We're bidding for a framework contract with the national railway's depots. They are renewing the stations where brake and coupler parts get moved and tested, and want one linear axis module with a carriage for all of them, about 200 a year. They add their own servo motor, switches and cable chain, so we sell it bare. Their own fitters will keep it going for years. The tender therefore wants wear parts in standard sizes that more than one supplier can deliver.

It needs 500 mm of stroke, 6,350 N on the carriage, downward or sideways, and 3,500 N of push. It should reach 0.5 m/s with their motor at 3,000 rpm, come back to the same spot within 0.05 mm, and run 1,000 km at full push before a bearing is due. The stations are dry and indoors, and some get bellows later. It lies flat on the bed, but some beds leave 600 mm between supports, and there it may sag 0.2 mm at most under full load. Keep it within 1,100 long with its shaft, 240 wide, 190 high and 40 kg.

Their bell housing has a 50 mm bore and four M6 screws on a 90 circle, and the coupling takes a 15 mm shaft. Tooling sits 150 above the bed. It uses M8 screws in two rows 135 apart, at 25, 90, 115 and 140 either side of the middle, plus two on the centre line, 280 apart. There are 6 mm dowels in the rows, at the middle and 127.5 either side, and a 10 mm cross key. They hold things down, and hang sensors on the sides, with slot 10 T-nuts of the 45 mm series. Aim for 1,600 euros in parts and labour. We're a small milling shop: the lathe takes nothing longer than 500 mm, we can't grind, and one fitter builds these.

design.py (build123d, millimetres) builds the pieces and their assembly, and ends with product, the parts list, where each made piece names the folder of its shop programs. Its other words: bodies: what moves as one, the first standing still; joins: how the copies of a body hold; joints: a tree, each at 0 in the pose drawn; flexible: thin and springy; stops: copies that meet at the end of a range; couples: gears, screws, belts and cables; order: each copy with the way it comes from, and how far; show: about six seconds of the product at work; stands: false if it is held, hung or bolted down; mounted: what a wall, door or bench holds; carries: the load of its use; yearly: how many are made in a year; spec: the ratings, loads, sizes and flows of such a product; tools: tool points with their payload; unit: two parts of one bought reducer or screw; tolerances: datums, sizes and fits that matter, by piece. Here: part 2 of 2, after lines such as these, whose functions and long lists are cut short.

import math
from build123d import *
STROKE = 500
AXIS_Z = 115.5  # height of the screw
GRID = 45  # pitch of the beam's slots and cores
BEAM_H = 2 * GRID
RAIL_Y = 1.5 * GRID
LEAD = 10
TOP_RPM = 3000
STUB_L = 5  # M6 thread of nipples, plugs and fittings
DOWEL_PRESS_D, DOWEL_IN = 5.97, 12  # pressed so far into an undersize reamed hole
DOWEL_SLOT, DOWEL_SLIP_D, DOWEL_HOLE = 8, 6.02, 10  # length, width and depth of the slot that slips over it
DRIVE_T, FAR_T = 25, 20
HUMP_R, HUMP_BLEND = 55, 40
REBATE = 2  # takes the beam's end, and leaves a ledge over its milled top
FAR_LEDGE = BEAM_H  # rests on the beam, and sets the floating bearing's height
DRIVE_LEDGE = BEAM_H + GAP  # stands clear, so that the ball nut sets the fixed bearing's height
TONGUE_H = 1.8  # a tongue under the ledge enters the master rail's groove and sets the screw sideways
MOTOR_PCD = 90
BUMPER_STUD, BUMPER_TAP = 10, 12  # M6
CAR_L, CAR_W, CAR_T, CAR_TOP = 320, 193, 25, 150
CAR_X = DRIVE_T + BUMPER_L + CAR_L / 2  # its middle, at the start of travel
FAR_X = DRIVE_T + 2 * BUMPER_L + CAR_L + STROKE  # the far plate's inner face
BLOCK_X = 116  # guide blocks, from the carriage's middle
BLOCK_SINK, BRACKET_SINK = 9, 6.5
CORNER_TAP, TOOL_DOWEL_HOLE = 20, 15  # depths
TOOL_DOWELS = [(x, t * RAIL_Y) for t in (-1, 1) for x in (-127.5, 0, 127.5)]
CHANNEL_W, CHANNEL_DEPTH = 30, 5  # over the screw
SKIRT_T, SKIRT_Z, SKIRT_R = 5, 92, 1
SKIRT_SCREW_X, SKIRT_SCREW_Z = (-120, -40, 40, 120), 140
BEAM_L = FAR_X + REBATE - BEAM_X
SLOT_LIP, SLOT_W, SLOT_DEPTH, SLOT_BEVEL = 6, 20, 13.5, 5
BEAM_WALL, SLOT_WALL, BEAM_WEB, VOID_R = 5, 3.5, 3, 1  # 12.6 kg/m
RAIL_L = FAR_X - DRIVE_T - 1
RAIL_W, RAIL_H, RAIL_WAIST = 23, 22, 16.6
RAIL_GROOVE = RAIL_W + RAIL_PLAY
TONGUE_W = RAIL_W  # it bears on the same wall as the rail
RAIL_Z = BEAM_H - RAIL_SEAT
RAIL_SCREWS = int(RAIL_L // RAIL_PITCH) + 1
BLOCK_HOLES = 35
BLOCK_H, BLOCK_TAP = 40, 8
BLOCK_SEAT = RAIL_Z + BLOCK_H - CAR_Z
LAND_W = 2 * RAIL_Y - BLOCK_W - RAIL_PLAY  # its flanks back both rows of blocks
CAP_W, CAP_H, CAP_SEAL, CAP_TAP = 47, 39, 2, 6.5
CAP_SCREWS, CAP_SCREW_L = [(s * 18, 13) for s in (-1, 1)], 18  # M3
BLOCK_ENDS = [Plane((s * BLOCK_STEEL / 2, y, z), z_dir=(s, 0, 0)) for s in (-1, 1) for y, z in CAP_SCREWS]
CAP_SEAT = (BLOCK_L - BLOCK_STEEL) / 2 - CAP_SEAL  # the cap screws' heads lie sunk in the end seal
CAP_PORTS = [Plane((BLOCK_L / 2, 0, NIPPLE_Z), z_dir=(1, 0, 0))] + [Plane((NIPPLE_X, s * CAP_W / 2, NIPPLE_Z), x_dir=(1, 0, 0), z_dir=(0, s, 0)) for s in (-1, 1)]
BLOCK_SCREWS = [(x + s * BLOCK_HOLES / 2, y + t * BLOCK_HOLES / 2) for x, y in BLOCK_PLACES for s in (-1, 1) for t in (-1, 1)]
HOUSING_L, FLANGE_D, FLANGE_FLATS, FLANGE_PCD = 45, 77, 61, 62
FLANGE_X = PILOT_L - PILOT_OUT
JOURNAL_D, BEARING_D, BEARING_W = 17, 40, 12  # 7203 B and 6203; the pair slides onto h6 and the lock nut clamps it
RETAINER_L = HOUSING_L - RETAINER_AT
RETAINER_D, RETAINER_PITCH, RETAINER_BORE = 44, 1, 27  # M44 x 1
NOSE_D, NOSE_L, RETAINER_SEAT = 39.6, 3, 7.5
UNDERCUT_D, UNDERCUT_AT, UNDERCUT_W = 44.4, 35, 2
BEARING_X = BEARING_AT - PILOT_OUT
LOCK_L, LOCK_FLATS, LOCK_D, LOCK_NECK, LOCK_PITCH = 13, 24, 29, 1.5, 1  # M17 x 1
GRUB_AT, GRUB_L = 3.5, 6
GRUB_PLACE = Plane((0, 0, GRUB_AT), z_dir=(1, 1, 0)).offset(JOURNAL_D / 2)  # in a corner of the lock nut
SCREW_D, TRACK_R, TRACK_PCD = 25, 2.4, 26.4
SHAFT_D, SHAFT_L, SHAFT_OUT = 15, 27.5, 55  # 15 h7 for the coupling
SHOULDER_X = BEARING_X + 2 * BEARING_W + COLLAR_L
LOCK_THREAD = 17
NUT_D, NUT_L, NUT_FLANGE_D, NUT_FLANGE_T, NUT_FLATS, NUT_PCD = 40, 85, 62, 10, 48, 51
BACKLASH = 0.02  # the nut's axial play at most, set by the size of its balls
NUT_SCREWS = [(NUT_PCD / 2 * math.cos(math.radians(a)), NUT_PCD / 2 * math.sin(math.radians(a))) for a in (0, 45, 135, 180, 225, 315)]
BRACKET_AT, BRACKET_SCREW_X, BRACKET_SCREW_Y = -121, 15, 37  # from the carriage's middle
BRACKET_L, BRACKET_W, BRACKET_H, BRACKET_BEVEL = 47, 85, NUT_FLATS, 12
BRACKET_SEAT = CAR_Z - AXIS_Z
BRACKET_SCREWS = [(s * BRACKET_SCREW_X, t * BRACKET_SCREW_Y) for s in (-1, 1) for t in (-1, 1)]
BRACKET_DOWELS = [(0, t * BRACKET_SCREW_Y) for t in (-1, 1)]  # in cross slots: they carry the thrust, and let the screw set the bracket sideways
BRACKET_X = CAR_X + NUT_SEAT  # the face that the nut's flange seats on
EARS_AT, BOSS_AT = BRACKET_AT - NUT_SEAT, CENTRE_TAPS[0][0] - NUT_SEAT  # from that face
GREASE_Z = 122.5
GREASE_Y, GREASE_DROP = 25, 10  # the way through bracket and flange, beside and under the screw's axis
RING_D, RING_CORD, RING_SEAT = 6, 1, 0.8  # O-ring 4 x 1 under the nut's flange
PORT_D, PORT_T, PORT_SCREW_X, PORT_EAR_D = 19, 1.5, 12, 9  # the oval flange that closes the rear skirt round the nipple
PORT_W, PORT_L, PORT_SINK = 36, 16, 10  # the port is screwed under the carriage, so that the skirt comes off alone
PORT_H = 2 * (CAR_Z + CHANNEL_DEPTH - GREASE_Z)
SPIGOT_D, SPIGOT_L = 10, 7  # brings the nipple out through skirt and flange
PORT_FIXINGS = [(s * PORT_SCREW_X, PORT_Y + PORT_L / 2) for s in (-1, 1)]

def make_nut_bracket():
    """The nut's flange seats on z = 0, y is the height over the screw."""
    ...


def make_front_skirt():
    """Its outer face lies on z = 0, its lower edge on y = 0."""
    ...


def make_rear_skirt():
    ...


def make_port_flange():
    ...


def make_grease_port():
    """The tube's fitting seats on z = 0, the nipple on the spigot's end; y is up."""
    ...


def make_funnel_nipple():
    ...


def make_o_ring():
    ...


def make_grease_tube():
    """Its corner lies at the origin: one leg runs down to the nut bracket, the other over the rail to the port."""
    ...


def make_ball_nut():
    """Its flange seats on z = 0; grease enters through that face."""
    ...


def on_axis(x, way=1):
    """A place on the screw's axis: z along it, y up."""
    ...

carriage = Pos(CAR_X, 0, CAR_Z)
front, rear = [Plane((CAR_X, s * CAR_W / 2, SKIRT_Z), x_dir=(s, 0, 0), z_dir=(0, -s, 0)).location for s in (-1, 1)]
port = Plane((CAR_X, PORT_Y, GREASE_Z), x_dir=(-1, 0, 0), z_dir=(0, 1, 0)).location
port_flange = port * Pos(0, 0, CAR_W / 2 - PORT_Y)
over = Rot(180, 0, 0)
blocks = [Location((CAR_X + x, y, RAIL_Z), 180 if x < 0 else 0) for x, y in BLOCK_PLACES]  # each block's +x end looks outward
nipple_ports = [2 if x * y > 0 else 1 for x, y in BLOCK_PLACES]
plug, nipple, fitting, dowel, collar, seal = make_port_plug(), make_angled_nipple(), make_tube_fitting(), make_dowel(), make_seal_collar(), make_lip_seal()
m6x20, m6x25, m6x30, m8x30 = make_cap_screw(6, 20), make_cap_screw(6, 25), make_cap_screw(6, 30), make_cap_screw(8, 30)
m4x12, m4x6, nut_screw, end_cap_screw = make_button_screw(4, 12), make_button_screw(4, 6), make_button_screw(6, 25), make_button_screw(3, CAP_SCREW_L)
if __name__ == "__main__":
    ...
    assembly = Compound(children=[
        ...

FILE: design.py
        *[place * end.offset(CAP_SEAT).location * end_cap_screw for place in blocks for end in BLOCK_ENDS],  # End cap screw
        *[place * CAP_PORTS[k].location * plug for place, used in zip(blocks, nipple_ports) for k in range(3) if k != used],  # Port plug
        *[place * CAP_PORTS[used].location * nipple for place, used in zip(blocks, nipple_ports)],  # Angled nipple
        *[carriage * Pos(x, y, CAR_T - BLOCK_SINK) * m6x20 for x, y in BLOCK_SCREWS],  # Block screw
        on_axis(BRACKET_X) * make_ball_nut(),  # Ball nut-1
        on_axis(BRACKET_X) * make_nut_bracket(),  # Nut bracket-1
        *[on_axis(BRACKET_X - NUT_FLANGE_T) * Pos(x, y) * over * nut_screw for x, y in NUT_SCREWS],  # Nut screw
        *[carriage * Pos(BRACKET_AT + x, y, CAR_T - BRACKET_SINK) * m6x30 for x, y in BRACKET_SCREWS],  # Bracket screw
        *[carriage * Pos(BRACKET_AT + x, y, -DOWEL_IN) * dowel for x, y in BRACKET_DOWELS],  # Bracket dowel
        front * make_front_skirt(),  # Front skirt-1
        rear * make_rear_skirt(),  # Rear skirt-1
        *[side * Pos(x, SKIRT_SCREW_Z - SKIRT_Z) * over * m4x12 for side in (front, rear) for x in SKIRT_SCREW_X],  # Skirt screw, thread lock
        port_flange * make_port_flange(),  # Port flange-1
        *[port_flange * Pos(s * PORT_SCREW_X, 0, PORT_T) * m4x6 for s in (-1, 1)],  # Port screw, thread lock
        port * make_grease_port(),  # Grease port-1
        *[carriage * Pos(x, y, CHANNEL_DEPTH - PORT_H + PORT_SINK) * over * m4x12 for x, y in PORT_FIXINGS],  # Port fixing screw, thread lock
        port * Pos(0, 0, PORT_L + SPIGOT_L) * make_funnel_nipple(),  # Funnel nipple-1
        on_axis(BRACKET_X + BRACKET_L) * Pos(GREASE_Y, -GREASE_DROP) * fitting,  # Tube fitting-1
        port * over * fitting,  # Tube fitting-2
        on_axis(BRACKET_X + RING_SEAT / 2) * Pos(GREASE_Y, -GREASE_DROP) * make_o_ring(),  # O-ring-1
        Pos(CAR_X, GREASE_Y, GREASE_Z) * make_grease_tube(),  # Grease tube-1
    ])


def copies(name, last, first=1):
    return [f"{name}-{k}" for k in range(first, last + 1)]


def thread(male, d, pitch, start, end):
    return {"male": male, "d": d, "pitch": pitch, "from": list(start), "to": list(end)}


def put(names, way, travel):
    return {"put": names, "from": way, "travel": travel}


def made(folder, material, finish, **more):
    return {"folder": folder, "material": material, "finish": finish, **more}


PLUS_X, MINUS_X, PLUS_Y, MINUS_Y, ABOVE, BELOW = [1, 0, 0], [-1, 0, 0], [0, 1, 0], [0, -1, 0], [0, 0, 1], [0, 0, -1]
GREY = "#66667a anodised aluminium"
GUIDE = f"profile rail and carriage 25, standard, {RAIL_L} long, 26.5 kN, accuracy class H"
BALL_SCREW = f"ball screw and nut 25 x {LEAD}, C7, thread {FAR_X - SHOULDER_X:.0f} long, 29 kN, nut with high-speed ball returns for {TOP_RPM} rpm, axial play {BACKLASH} at most, DIN 69051 flange, ends and the flange's grease inlet machined to drawing"
SUPPORT = "support unit FK17, sealed and preloaded, with an angular contact ball bearing 7203 B pair, 17 x 40 x 12, 11 kN"
FLOATING_BEARING = "deep groove ball bearing 6203, open, 17 x 40 x 12, 9.9 kN"
BUMPER = "rubber buffer 20 x 20, type D, stud M6 x 10"
STUB = [thread(True, 6, 1, (0, 0, 0), (0, 0, -STUB_L))]
THRUST_N, LOAD_N = 3500, 6350


def fit(at, size, position=None, ra=0.8):
    return {"at": list(at), "size": size, "ra": ra, **({"position": position} if position else {})}


def face(at, place):
    return {"at": list(at), "place": place}


def drawing(datums, *features):
    return {"general": "ISO 2768-mK", "datums": [list(at) for at in datums], "features": list(features)}


def plate_drawing(thickness, tongue_x, ledge, bore_at):
    """An end plate sits on the beam's end, is measured from its ledge, and is set sideways by the tongue."""
    z = thickness - REBATE / 2
    outer, inner = [(tongue_x + s * math.copysign(TONGUE_W / 2, tongue_x), ledge - TONGUE_H / 2, z) for s in (1, -1)]
    return drawing([(0, GRID, thickness - REBATE), (-tongue_x, ledge, z), outer], face(inner, 0.02), fit((0, AXIS_Z, bore_at), "H7", 0.04))


def bearing(name, k):
    return [f"{name} bearing {part}-{k}" for part in ("outer ring", "balls", "inner ring")]


def guide_block(k):
    return [f"Guide block-{k}", f"Greasing cap-{k}", f"Return cap-{k}", *copies("End cap screw", 4 * k, 4 * k - 3), *copies("Port plug", 2 * k, 2 * k - 1)]


# Sold as a bare axis: motor, brake, encoder, switches and their cables belong to the machine that it goes into.
product = {
    "name": "Ball screw linear axis module 180, long carriage, stroke 500",
    "yearly": 200,
    "pieces": {
        "Beam": made("beam", "aluminium 6063-T6", "#c6c8c6 anodised aluminium"),
        "Nut strip": made("nut_strip", "steel C45", "zinc steel"),
        "Drive plate": made("drive_plate", "aluminium 6061-T6", GREY),
        "Far plate": made("far_plate", "aluminium 6061-T6", GREY),
        "End cover": made("end_cover", "aluminium 6061-T6", GREY),
        "Carriage plate": made("carriage_plate", "aluminium 6061-T6", GREY),
        "Nut bracket": made("nut_bracket", "aluminium 6061-T6", GREY),
        "Front skirt": made("front_skirt", "aluminium 6061-T6", GREY),
        "Rear skirt": made("rear_skirt", "aluminium 6061-T6", GREY),
        "Grease port": made("grease_port", "aluminium 6061-T6", GREY),
        "Port flange": made("port_flange", "aluminium 6061-T6", GREY),
        "Guide rail": {"bought": GUIDE, "material": "bearing steel", "finish": "ground steel", "grams": 2757},
        "Guide block": {"bought": GUIDE, "material": "bearing steel", "finish": "ground steel", "grams": 470,
                        "threads": [thread(False, 6, 1, (s * BLOCK_HOLES / 2, t * BLOCK_HOLES / 2, BLOCK_H), (s * BLOCK_HOLES / 2, t * BLOCK_HOLES / 2, BLOCK_H - BLOCK_TAP)) for s in (-1, 1) for t in (-1, 1)]
                        + [thread(False, 3, 0.5, p.origin, p.offset(-BLOCK_TAP).origin) for p in BLOCK_ENDS]},
        "End cap screw": {"bought": GUIDE, "material": "steel", "finish": "black steel", "grams": 1, "threads": [thread(True, 3, 0.5, (0, 0, 0), (0, 0, -CAP_SCREW_L))]},
        "Greasing cap": {"bought": GUIDE, "material": "acetal (POM)", "finish": "#33332e plastic", "grams": 16,
                         "threads": [thread(False, 6, 1, p.origin, p.offset(-CAP_TAP).origin) for p in CAP_PORTS]},
        "Return cap": {"bought": GUIDE, "material": "acetal (POM)", "finish": "#33332e plastic", "grams": 17},
        "Port plug": {"bought": GUIDE, "material": "steel", "finish": "zinc steel", "grams": 1.5, "threads": STUB},
        "Angled nipple": {"bought": "grease nipple M6, 67.5 degrees, cone head, as sold for the guide blocks", "material": "steel", "finish": "chrome", "grams": 6, "threads": STUB},
        "Ball screw": {"bought": BALL_SCREW, "material": "bearing steel", "finish": "bright steel", "grams": 3170,
                       "threads": [thread(True, SCREW_D, LEAD, (0, 0, SHOULDER_X), (0, 0, FAR_X)),
                                   thread(True, JOURNAL_D, LOCK_PITCH, (0, 0, SHAFT_L - SHAFT_OUT), (0, 0, SHAFT_L - SHAFT_OUT + LOCK_THREAD))]},
        "Ball nut": {"bought": BALL_SCREW, "material": "bearing steel", "finish": "grey steel", "grams": 572,
                     "threads": [thread(False, SCREW_D, LEAD, (0, 0, 1 - NUT_FLANGE_T), (0, 0, NUT_L - NUT_FLANGE_T - 1))]},
        "Bearing housing": {"bought": SUPPORT, "material": "steel C45", "finish": "blackened steel", "grams": 498,
                            "threads": [thread(False, RETAINER_D, RETAINER_PITCH, (0, 0, HOUSING_L), (0, 0, UNDERCUT_AT + UNDERCUT_W))]},
        "Bearing retainer": {"bought": SUPPORT, "material": "steel C45", "finish": "blackened steel", "grams": 55,
                             "threads": [thread(True, RETAINER_D, RETAINER_PITCH, (0, 0, NOSE_L), (0, 0, RETAINER_L))]},
        "Seal collar": {"bought": "collar 17 x 25 x 10, hardened and ground, sold with the FK17", "material": "steel C45", "finish": "ground steel", "grams": 20},
        "Thrust bearing outer ring": {"bought": SUPPORT, "material": "bearing steel", "finish": "ground steel", "grams": 28},
        "Thrust bearing balls": {"bought": SUPPORT, "material": "bearing steel", "finish": "bright steel", "grams": 16},
        "Thrust bearing inner ring": {"bought": SUPPORT, "material": "bearing steel", "finish": "ground steel", "grams": 20},
        "Floating bearing outer ring": {"bought": FLOATING_BEARING, "material": "bearing steel", "finish": "ground steel", "grams": 31},
        "Floating bearing balls": {"bought": FLOATING_BEARING, "material": "bearing steel", "finish": "bright steel", "grams": 13},
        "Floating bearing inner ring": {"bought": FLOATING_BEARING, "material": "bearing steel", "finish": "ground steel", "grams": 21},
        "Lip seal": {"bought": SUPPORT, "material": "rubber NBR", "finish": "black rubber", "grams": 7},
        "Lock nut": {"bought": "square bearing lock nut RN17, M17 x 1, 24 across flats, sold with the FK17", "material": "steel", "finish": "zinc steel", "grams": 32,
                     "threads": [thread(False, JOURNAL_D, LOCK_PITCH, (0, 0, 0), (0, 0, LOCK_L)), thread(False, 4, 0.7, GRUB_PLACE.offset(GRUB_L).origin, GRUB_PLACE.origin)]},
        "Set screw": {"bought": "set screw with brass tip M4 x 6, socket 2", "material": "steel, 45H", "finish": "black steel", "grams": 0.35,
                      "threads": [thread(True, 4, 0.7, (0, 0, 0.9), (0, 0, GRUB_L))]},
        "Circlip": {"bought": "shaft circlip DIN 471 17 x 1, groove 16.2 x 1.1", "material": "spring steel", "finish": "blackened spring steel", "grams": 0.83},
        "Bumper": {"bought": BUMPER, "material": "rubber NBR, 70 shore a", "finish": "black rubber", "grams": 7},
        "Bumper stud, thread lock": {"bought": BUMPER, "material": "steel", "finish": "zinc steel", "grams": 5.7, "threads": [thread(True, 6, 1, (0, 0, 0), (0, 0, -BUMPER_STUD))]},
        "Funnel nipple": {"bought": "funnel grease nipple M6, flush type", "material": "steel", "finish": "zinc steel", "grams": 1.6, "threads": STUB},
        "Tube fitting": {"bought": "push-in lubrication fitting M6, 4 mm tube, straight, 80 bar", "material": "brass", "finish": "nickel", "grams": 8, "threads": STUB},
        "Grease tube": {"bought": "polyamide lubrication hose 4 x 2.5", "material": "PA12", "finish": "black plastic", "grams": 1.1, "flexible": True},
        "O-ring": {"bought": "O-ring 4 x 1, NBR 70", "material": "rubber NBR", "finish": "black rubber", "grams": 0.02},
        "Bracket dowel": {"bought": "hardened dowel pin 6 m6 x 20, steel, ISO 8734", "material": "hardened steel, 60 HRC", "finish": "ground steel", "grams": 4.4},
        "Rail screw": {"bought": "ISO4762 M6x25", "finish": "black steel"},
        "Block screw": {"bought": "ISO4762 M6x20", "finish": "black steel"},
        "Bracket screw": {"bought": "ISO4762 M6x30", "finish": "zinc steel"},
        "Nut screw": {"bought": "ISO7380 M6x25", "finish": "zinc steel"},
        "Housing screw": {"bought": "ISO4762 M6x25", "finish": "zinc steel"},
        "Plate screw": {"bought": "ISO4762 M8x30", "finish": "zinc steel"},
        "Cover screw, thread lock": {"bought": "ISO10642 M6x20", "finish": "zinc steel"},
        "Skirt screw, thread lock": {"bought": "ISO7380 M4x12", "finish": "zinc steel"},
        "Port screw, thread lock": {"bought": "ISO7380 M4x6", "finish": "zinc steel"},
        "Port fixing screw, thread lock": {"bought": "ISO7380 M4x12", "finish": "zinc steel"},
    },
    "bodies": {
        "frame": ["Beam-1"],
        "screw": ["Ball screw-1", *copies("Seal collar", 2), "Lock nut-1", "Set screw-1", "Circlip-1", *copies("Thrust bearing inner ring", 2),  # collars and rings are clamped endwise by the lock nut
                  *copies("Thrust bearing balls", 2), "Floating bearing inner ring-1", "Floating bearing balls-1"],  # the cages turn slower than the screw
        "carriage": ["Carriage plate-1", *[name for k in range(1, 5) for name in guide_block(k)], *copies("Angled nipple", 4), *copies("Block screw", 16),
                     "Ball nut-1", "Nut bracket-1", *copies("Nut screw", 6), *copies("Bracket screw", 4), *copies("Bracket dowel", 2),
                     "Front skirt-1", "Rear skirt-1", *copies("Skirt screw, thread lock", 8), "Port flange-1", *copies("Port screw, thread lock", 2),
                     "Grease port-1", *copies("Port fixing screw, thread lock", 2), "Funnel nipple-1", *copies("Tube fitting", 2), "Grease tube-1", "O-ring-1"],
    },
    "joins": [
        *[[dowel, "Nut bracket-1", "press"] for dowel in copies("Bracket dowel", 2)],
        ["Lip seal-1", "Bearing housing-1", "press"],
        ["Lip seal-2", "Bearing retainer-1", "press"],
        ["Floating bearing inner ring-1", "Ball screw-1", "press"],
        ["Circlip-1", "Ball screw-1", "snap"],
        *[["Grease tube-1", fitting, "press"] for fitting in copies("Tube fitting", 2)],  # pushed in: collet and seal grip it all round
    ],
    "joints": [
        {"name": "travel", "type": "slide", "on": "frame", "moves": "carriage", "at": [CAR_X, 0, RAIL_Z + RAIL_H], "axis": PLUS_X, "range": [0, STROKE]},
        {"name": "screw", "type": "hinge", "on": "frame", "moves": "screw", "at": [BEARING_X + BEARING_W, 0, AXIS_Z], "axis": PLUS_X},
    ],
    "couples": [{"follows": "screw", "drive": "travel", "ratio": -360 / LEAD, "between": ["Ball screw-1", "Ball nut-1"], "unit": True}],
    "stops": [{"joint": "travel", "at": 0, "between": ["Carriage plate-1", "Bumper-1"]},
              {"joint": "travel", "at": STROKE, "between": ["Carriage plate-1", "Bumper-3"]}],
    "tools": [{"on": "Carriage plate-1", "at": [CAR_X, 0, CAR_TOP], "payload_kg": round(LOAD_N / 9.81)}],
    "carries": [{"on": ["Carriage plate-1"], "newtons": LOAD_N}],
    "stands": False,
    "mounted": ["Beam-1"],  # bolted to the machine by its lower T-slots
    "order": [
        {"put": ["Beam-1"]},
        put(copies("Nut strip", 2), PLUS_X, BEAM_L + 10),
        put(["Guide rail-1"], ABOVE, 30),
        put(copies("Rail screw", RAIL_SCREWS), ABOVE, 40),  # to full torque, the master rail held to its groove's outer wall
        put(guide_block(1), PLUS_X, BEAM_L),
        put(["Guide rail-2"], ABOVE, 30),  # laid lightly against its groove's outer wall, not pressed to it
        put(copies("Rail screw", 2 * RAIL_SCREWS, RAIL_SCREWS + 1), ABOVE, 40),  # one by one, parallel to the master within 0.02 by a dial gauge on its block
        *[put(guide_block(k), PLUS_X, BEAM_L) for k in range(2, 5)],
        {"group": "bracket", "steps": [
            {"put": ["Nut bracket-1"]},
            put(copies("Bracket dowel", 2), ABOVE, 25),
            put(["Tube fitting-1"], PLUS_X, 15),
            put(["O-ring-1"], MINUS_X, 5)]},
        {"group": "screw drive", "steps": [
            {"put": ["Ball screw-1", "Ball nut-1"]},
            put(["@bracket"], PLUS_X, BEAM_L),
            put(copies("Nut screw", 6), MINUS_X, 30),  # to full torque: the pilot centres the nut
            put(["Seal collar-2"], MINUS_X, 95)]},
        {"group": "port", "steps": [{"put": ["Grease port-1"]}, put(["Tube fitting-2"], MINUS_Y, 15), put(["Funnel nipple-1"], PLUS_Y, 15)]},
        {"group": "carriage", "steps": [  # underside up on the bench, where both ends of the tube are gripped and seen, and the line is primed
            {"put": ["Carriage plate-1"]},
            put(["@screw drive"], BELOW, 40),
            put(["Bracket screw-1", "Bracket screw-4"], ABOVE, 40),  # snug, so that the bracket can still slide along its dowels' slots
            {"put": ["Grease tube-1"], "path": [[20, 0, 0], [0, 0, -40]]},
            put(["@port"], PLUS_Y, 45),
            put(copies("Port fixing screw, thread lock", 2), BELOW, 30)]},
        put(["@carriage"], ABOVE, 70),
        put(copies("Block screw", 16), ABOVE, 35),  # the master's blocks first, held to the land's flank; the rear ones find their own place
        {"group": "support unit", "steps": [  # comes so from its maker
            {"put": ["Bearing housing-1", "Lip seal-1", *bearing("Thrust", 1)]},
            put([*bearing("Thrust", 2), "Bearing retainer-1", "Lip seal-2"], PLUS_X, 35)]},
        {"group": "drive end", "steps": [
            {"put": ["Drive plate-1"]},
            put(["@support unit"], PLUS_X, 45),
            put(copies("Housing screw", 4), PLUS_X, 40),
            *[put([f"Bumper-{k}", f"Bumper stud, thread lock-{k}"], PLUS_X, 20) for k in (1, 2)]]},
        put(["@drive end"], MINUS_X, 110),
        put(["Plate screw-1", "Plate screw-4"], MINUS_X, 45),  # run in but loose, so that the plate can still rise and sink with the screw
        put(["Seal collar-1"], MINUS_X, 60),
        put(["Lock nut-1"], MINUS_X, 50),
        put(["Set screw-1"], [0, 1, 1], 10),
        {"group": "far end", "steps": [{"put": ["Far plate-1"]}, *[put([f"Bumper-{k}", f"Bumper stud, thread lock-{k}"], MINUS_X, 20) for k in (3, 4)]]},
        put(["@far end"], PLUS_X, 50),
        put(copies("Plate screw", 8, 5), PLUS_X, 45),  # the ledge is held down on the beam, and the tongue against its groove's outer wall
        put(bearing("Floating", 1), PLUS_X, 30),
        put(["Circlip-1"], PLUS_X, 20),
        put(["End cover-1"], PLUS_X, 15),
        put(copies("Cover screw, thread lock", 4), PLUS_X, 25),
        put(["Plate screw-2", "Plate screw-3"], MINUS_X, 45),  # all four crosswise to full torque, with the carriage at the fixed bearing and the tongue against its groove's outer wall
        put(["Bracket screw-2", "Bracket screw-3"], ABOVE, 40),  # all four to full torque, from above, with the carriage at the fixed bearing
        put(["Angled nipple-1", "Angled nipple-3"], MINUS_Y, 15),
        put(["Angled nipple-2", "Angled nipple-4"], PLUS_Y, 15),
        put(["Front skirt-1"], MINUS_Y, 25),
        put(copies("Skirt screw, thread lock", 4), MINUS_Y, 25),
        put(["Rear skirt-1"], PLUS_Y, 25),
        put(copies("Skirt screw, thread lock", 8, 5), PLUS_Y, 25),
        put(["Port flange-1"], PLUS_Y, 15),
        put(copies("Port screw, thread lock", 2), PLUS_Y, 15),
    ],
    "show": [{"move": {"travel": STROKE}, "seconds": 2}, {"move": {"travel": 200}, "seconds": 1.3},
             {"move": {"travel": 320}, "seconds": 1}, {"move": {"travel": 0}, "seconds": 1.7}],
    "tolerances": {  # rails and far plate are located from the beam's top and the master groove, which one set-up cuts; the drive plate's height is set at assembly
        "Beam": drawing([(0, 0, BEAM_H), (0, -RAIL_Y - RAIL_GROOVE / 2, RAIL_Z + 1), (-BEAM_L / 2, 0, BEAM_WALL / 2)],
                        *[face((0, s * (RAIL_Y + SLOT_W / 2 - 1), RAIL_Z), 0.035) for s in (-1, 1)],
                        *[face((0, s * RAIL_Y + t * RAIL_GROOVE / 2, RAIL_Z + 1), 0.035) for s, t in ((-1, 1), (1, -1), (1, 1))]),
        "Drive plate": plate_drawing(DRIVE_T, -RAIL_Y, DRIVE_LEDGE, FLANGE_X / 2),
        "Far plate": plate_drawing(FAR_T, RAIL_Y, FAR_LEDGE, FAR_T - BEARING_W / 2),
        "Nut bracket": drawing([(0, -BRACKET_H / 2 + 1, 0), (0, -NUT_D / 2, BRACKET_L / 2)], fit((0, -NUT_D / 2, BRACKET_L / 2), "H7"),
                               *[face((y, BRACKET_SEAT, EARS_AT + BRACKET_SCREW_X / 2), 0.015) for x, y in BRACKET_DOWELS],  # the ears set the nut's height and squareness
                               *[{"at": [y, BRACKET_SEAT - DOWEL_IN / 2, EARS_AT], "position": 0.04} for x, y in BRACKET_DOWELS],
                               face((GREASE_Y + RING_D / 2 - RING_CORD / 2, -GREASE_DROP, RING_SEAT), 0.03)),
        "Carriage plate": drawing([(BLOCK_X / 2, RAIL_Y, BLOCK_SEAT), (BLOCK_X, -LAND_W / 2, BLOCK_SEAT / 2), (CAR_L / 2, 0, CAR_T / 2)],
                                  face((BLOCK_X, LAND_W / 2, BLOCK_SEAT / 2), 0.03), face((BLOCK_X / 2, 0, CAR_T), 0.05),
                                  *[face((BRACKET_AT + BRACKET_SCREW_X / 2, y, 0), 0.025) for x, y in BRACKET_DOWELS],
                                  *[face((BRACKET_AT + DOWEL_SLIP_D / 2, y, DOWEL_HOLE / 2), 0.025) for x, y in BRACKET_DOWELS],
                                  *[fit((x, y, CAR_T - TOOL_DOWEL_HOLE / 2), "H7", 0.1) for x, y in TOOL_DOWELS]),
    },
    "spec": {
        "size": [FAR_X + FAR_T + SHAFT_OUT, None, AXIS_Z + HUMP_R],
        "grams": 19100 + 27 * STROKE,
        "rpm": TOP_RPM,
        "loads": [{"on": "Carriage plate-1", "newtons": LOAD_N, "way": PLUS_Y, "at": [CAR_X, 0, CAR_TOP]},
                  {"on": "Carriage plate-1", "newtons": THRUST_N, "way": PLUS_X, "at": [CAR_X, 0, CAR_TOP]}],
        "work": [{"drive": "screw", "by": "motor", "out": "travel", "travel": STROKE, "newtons": THRUST_N}],  # the buyer's motor, through a coupling on the 15 shaft
        "mates": [["Drive plate-1", f"PCD {MOTOR_PCD}"], ["Carriage plate-1", "M8"]],
    },
}
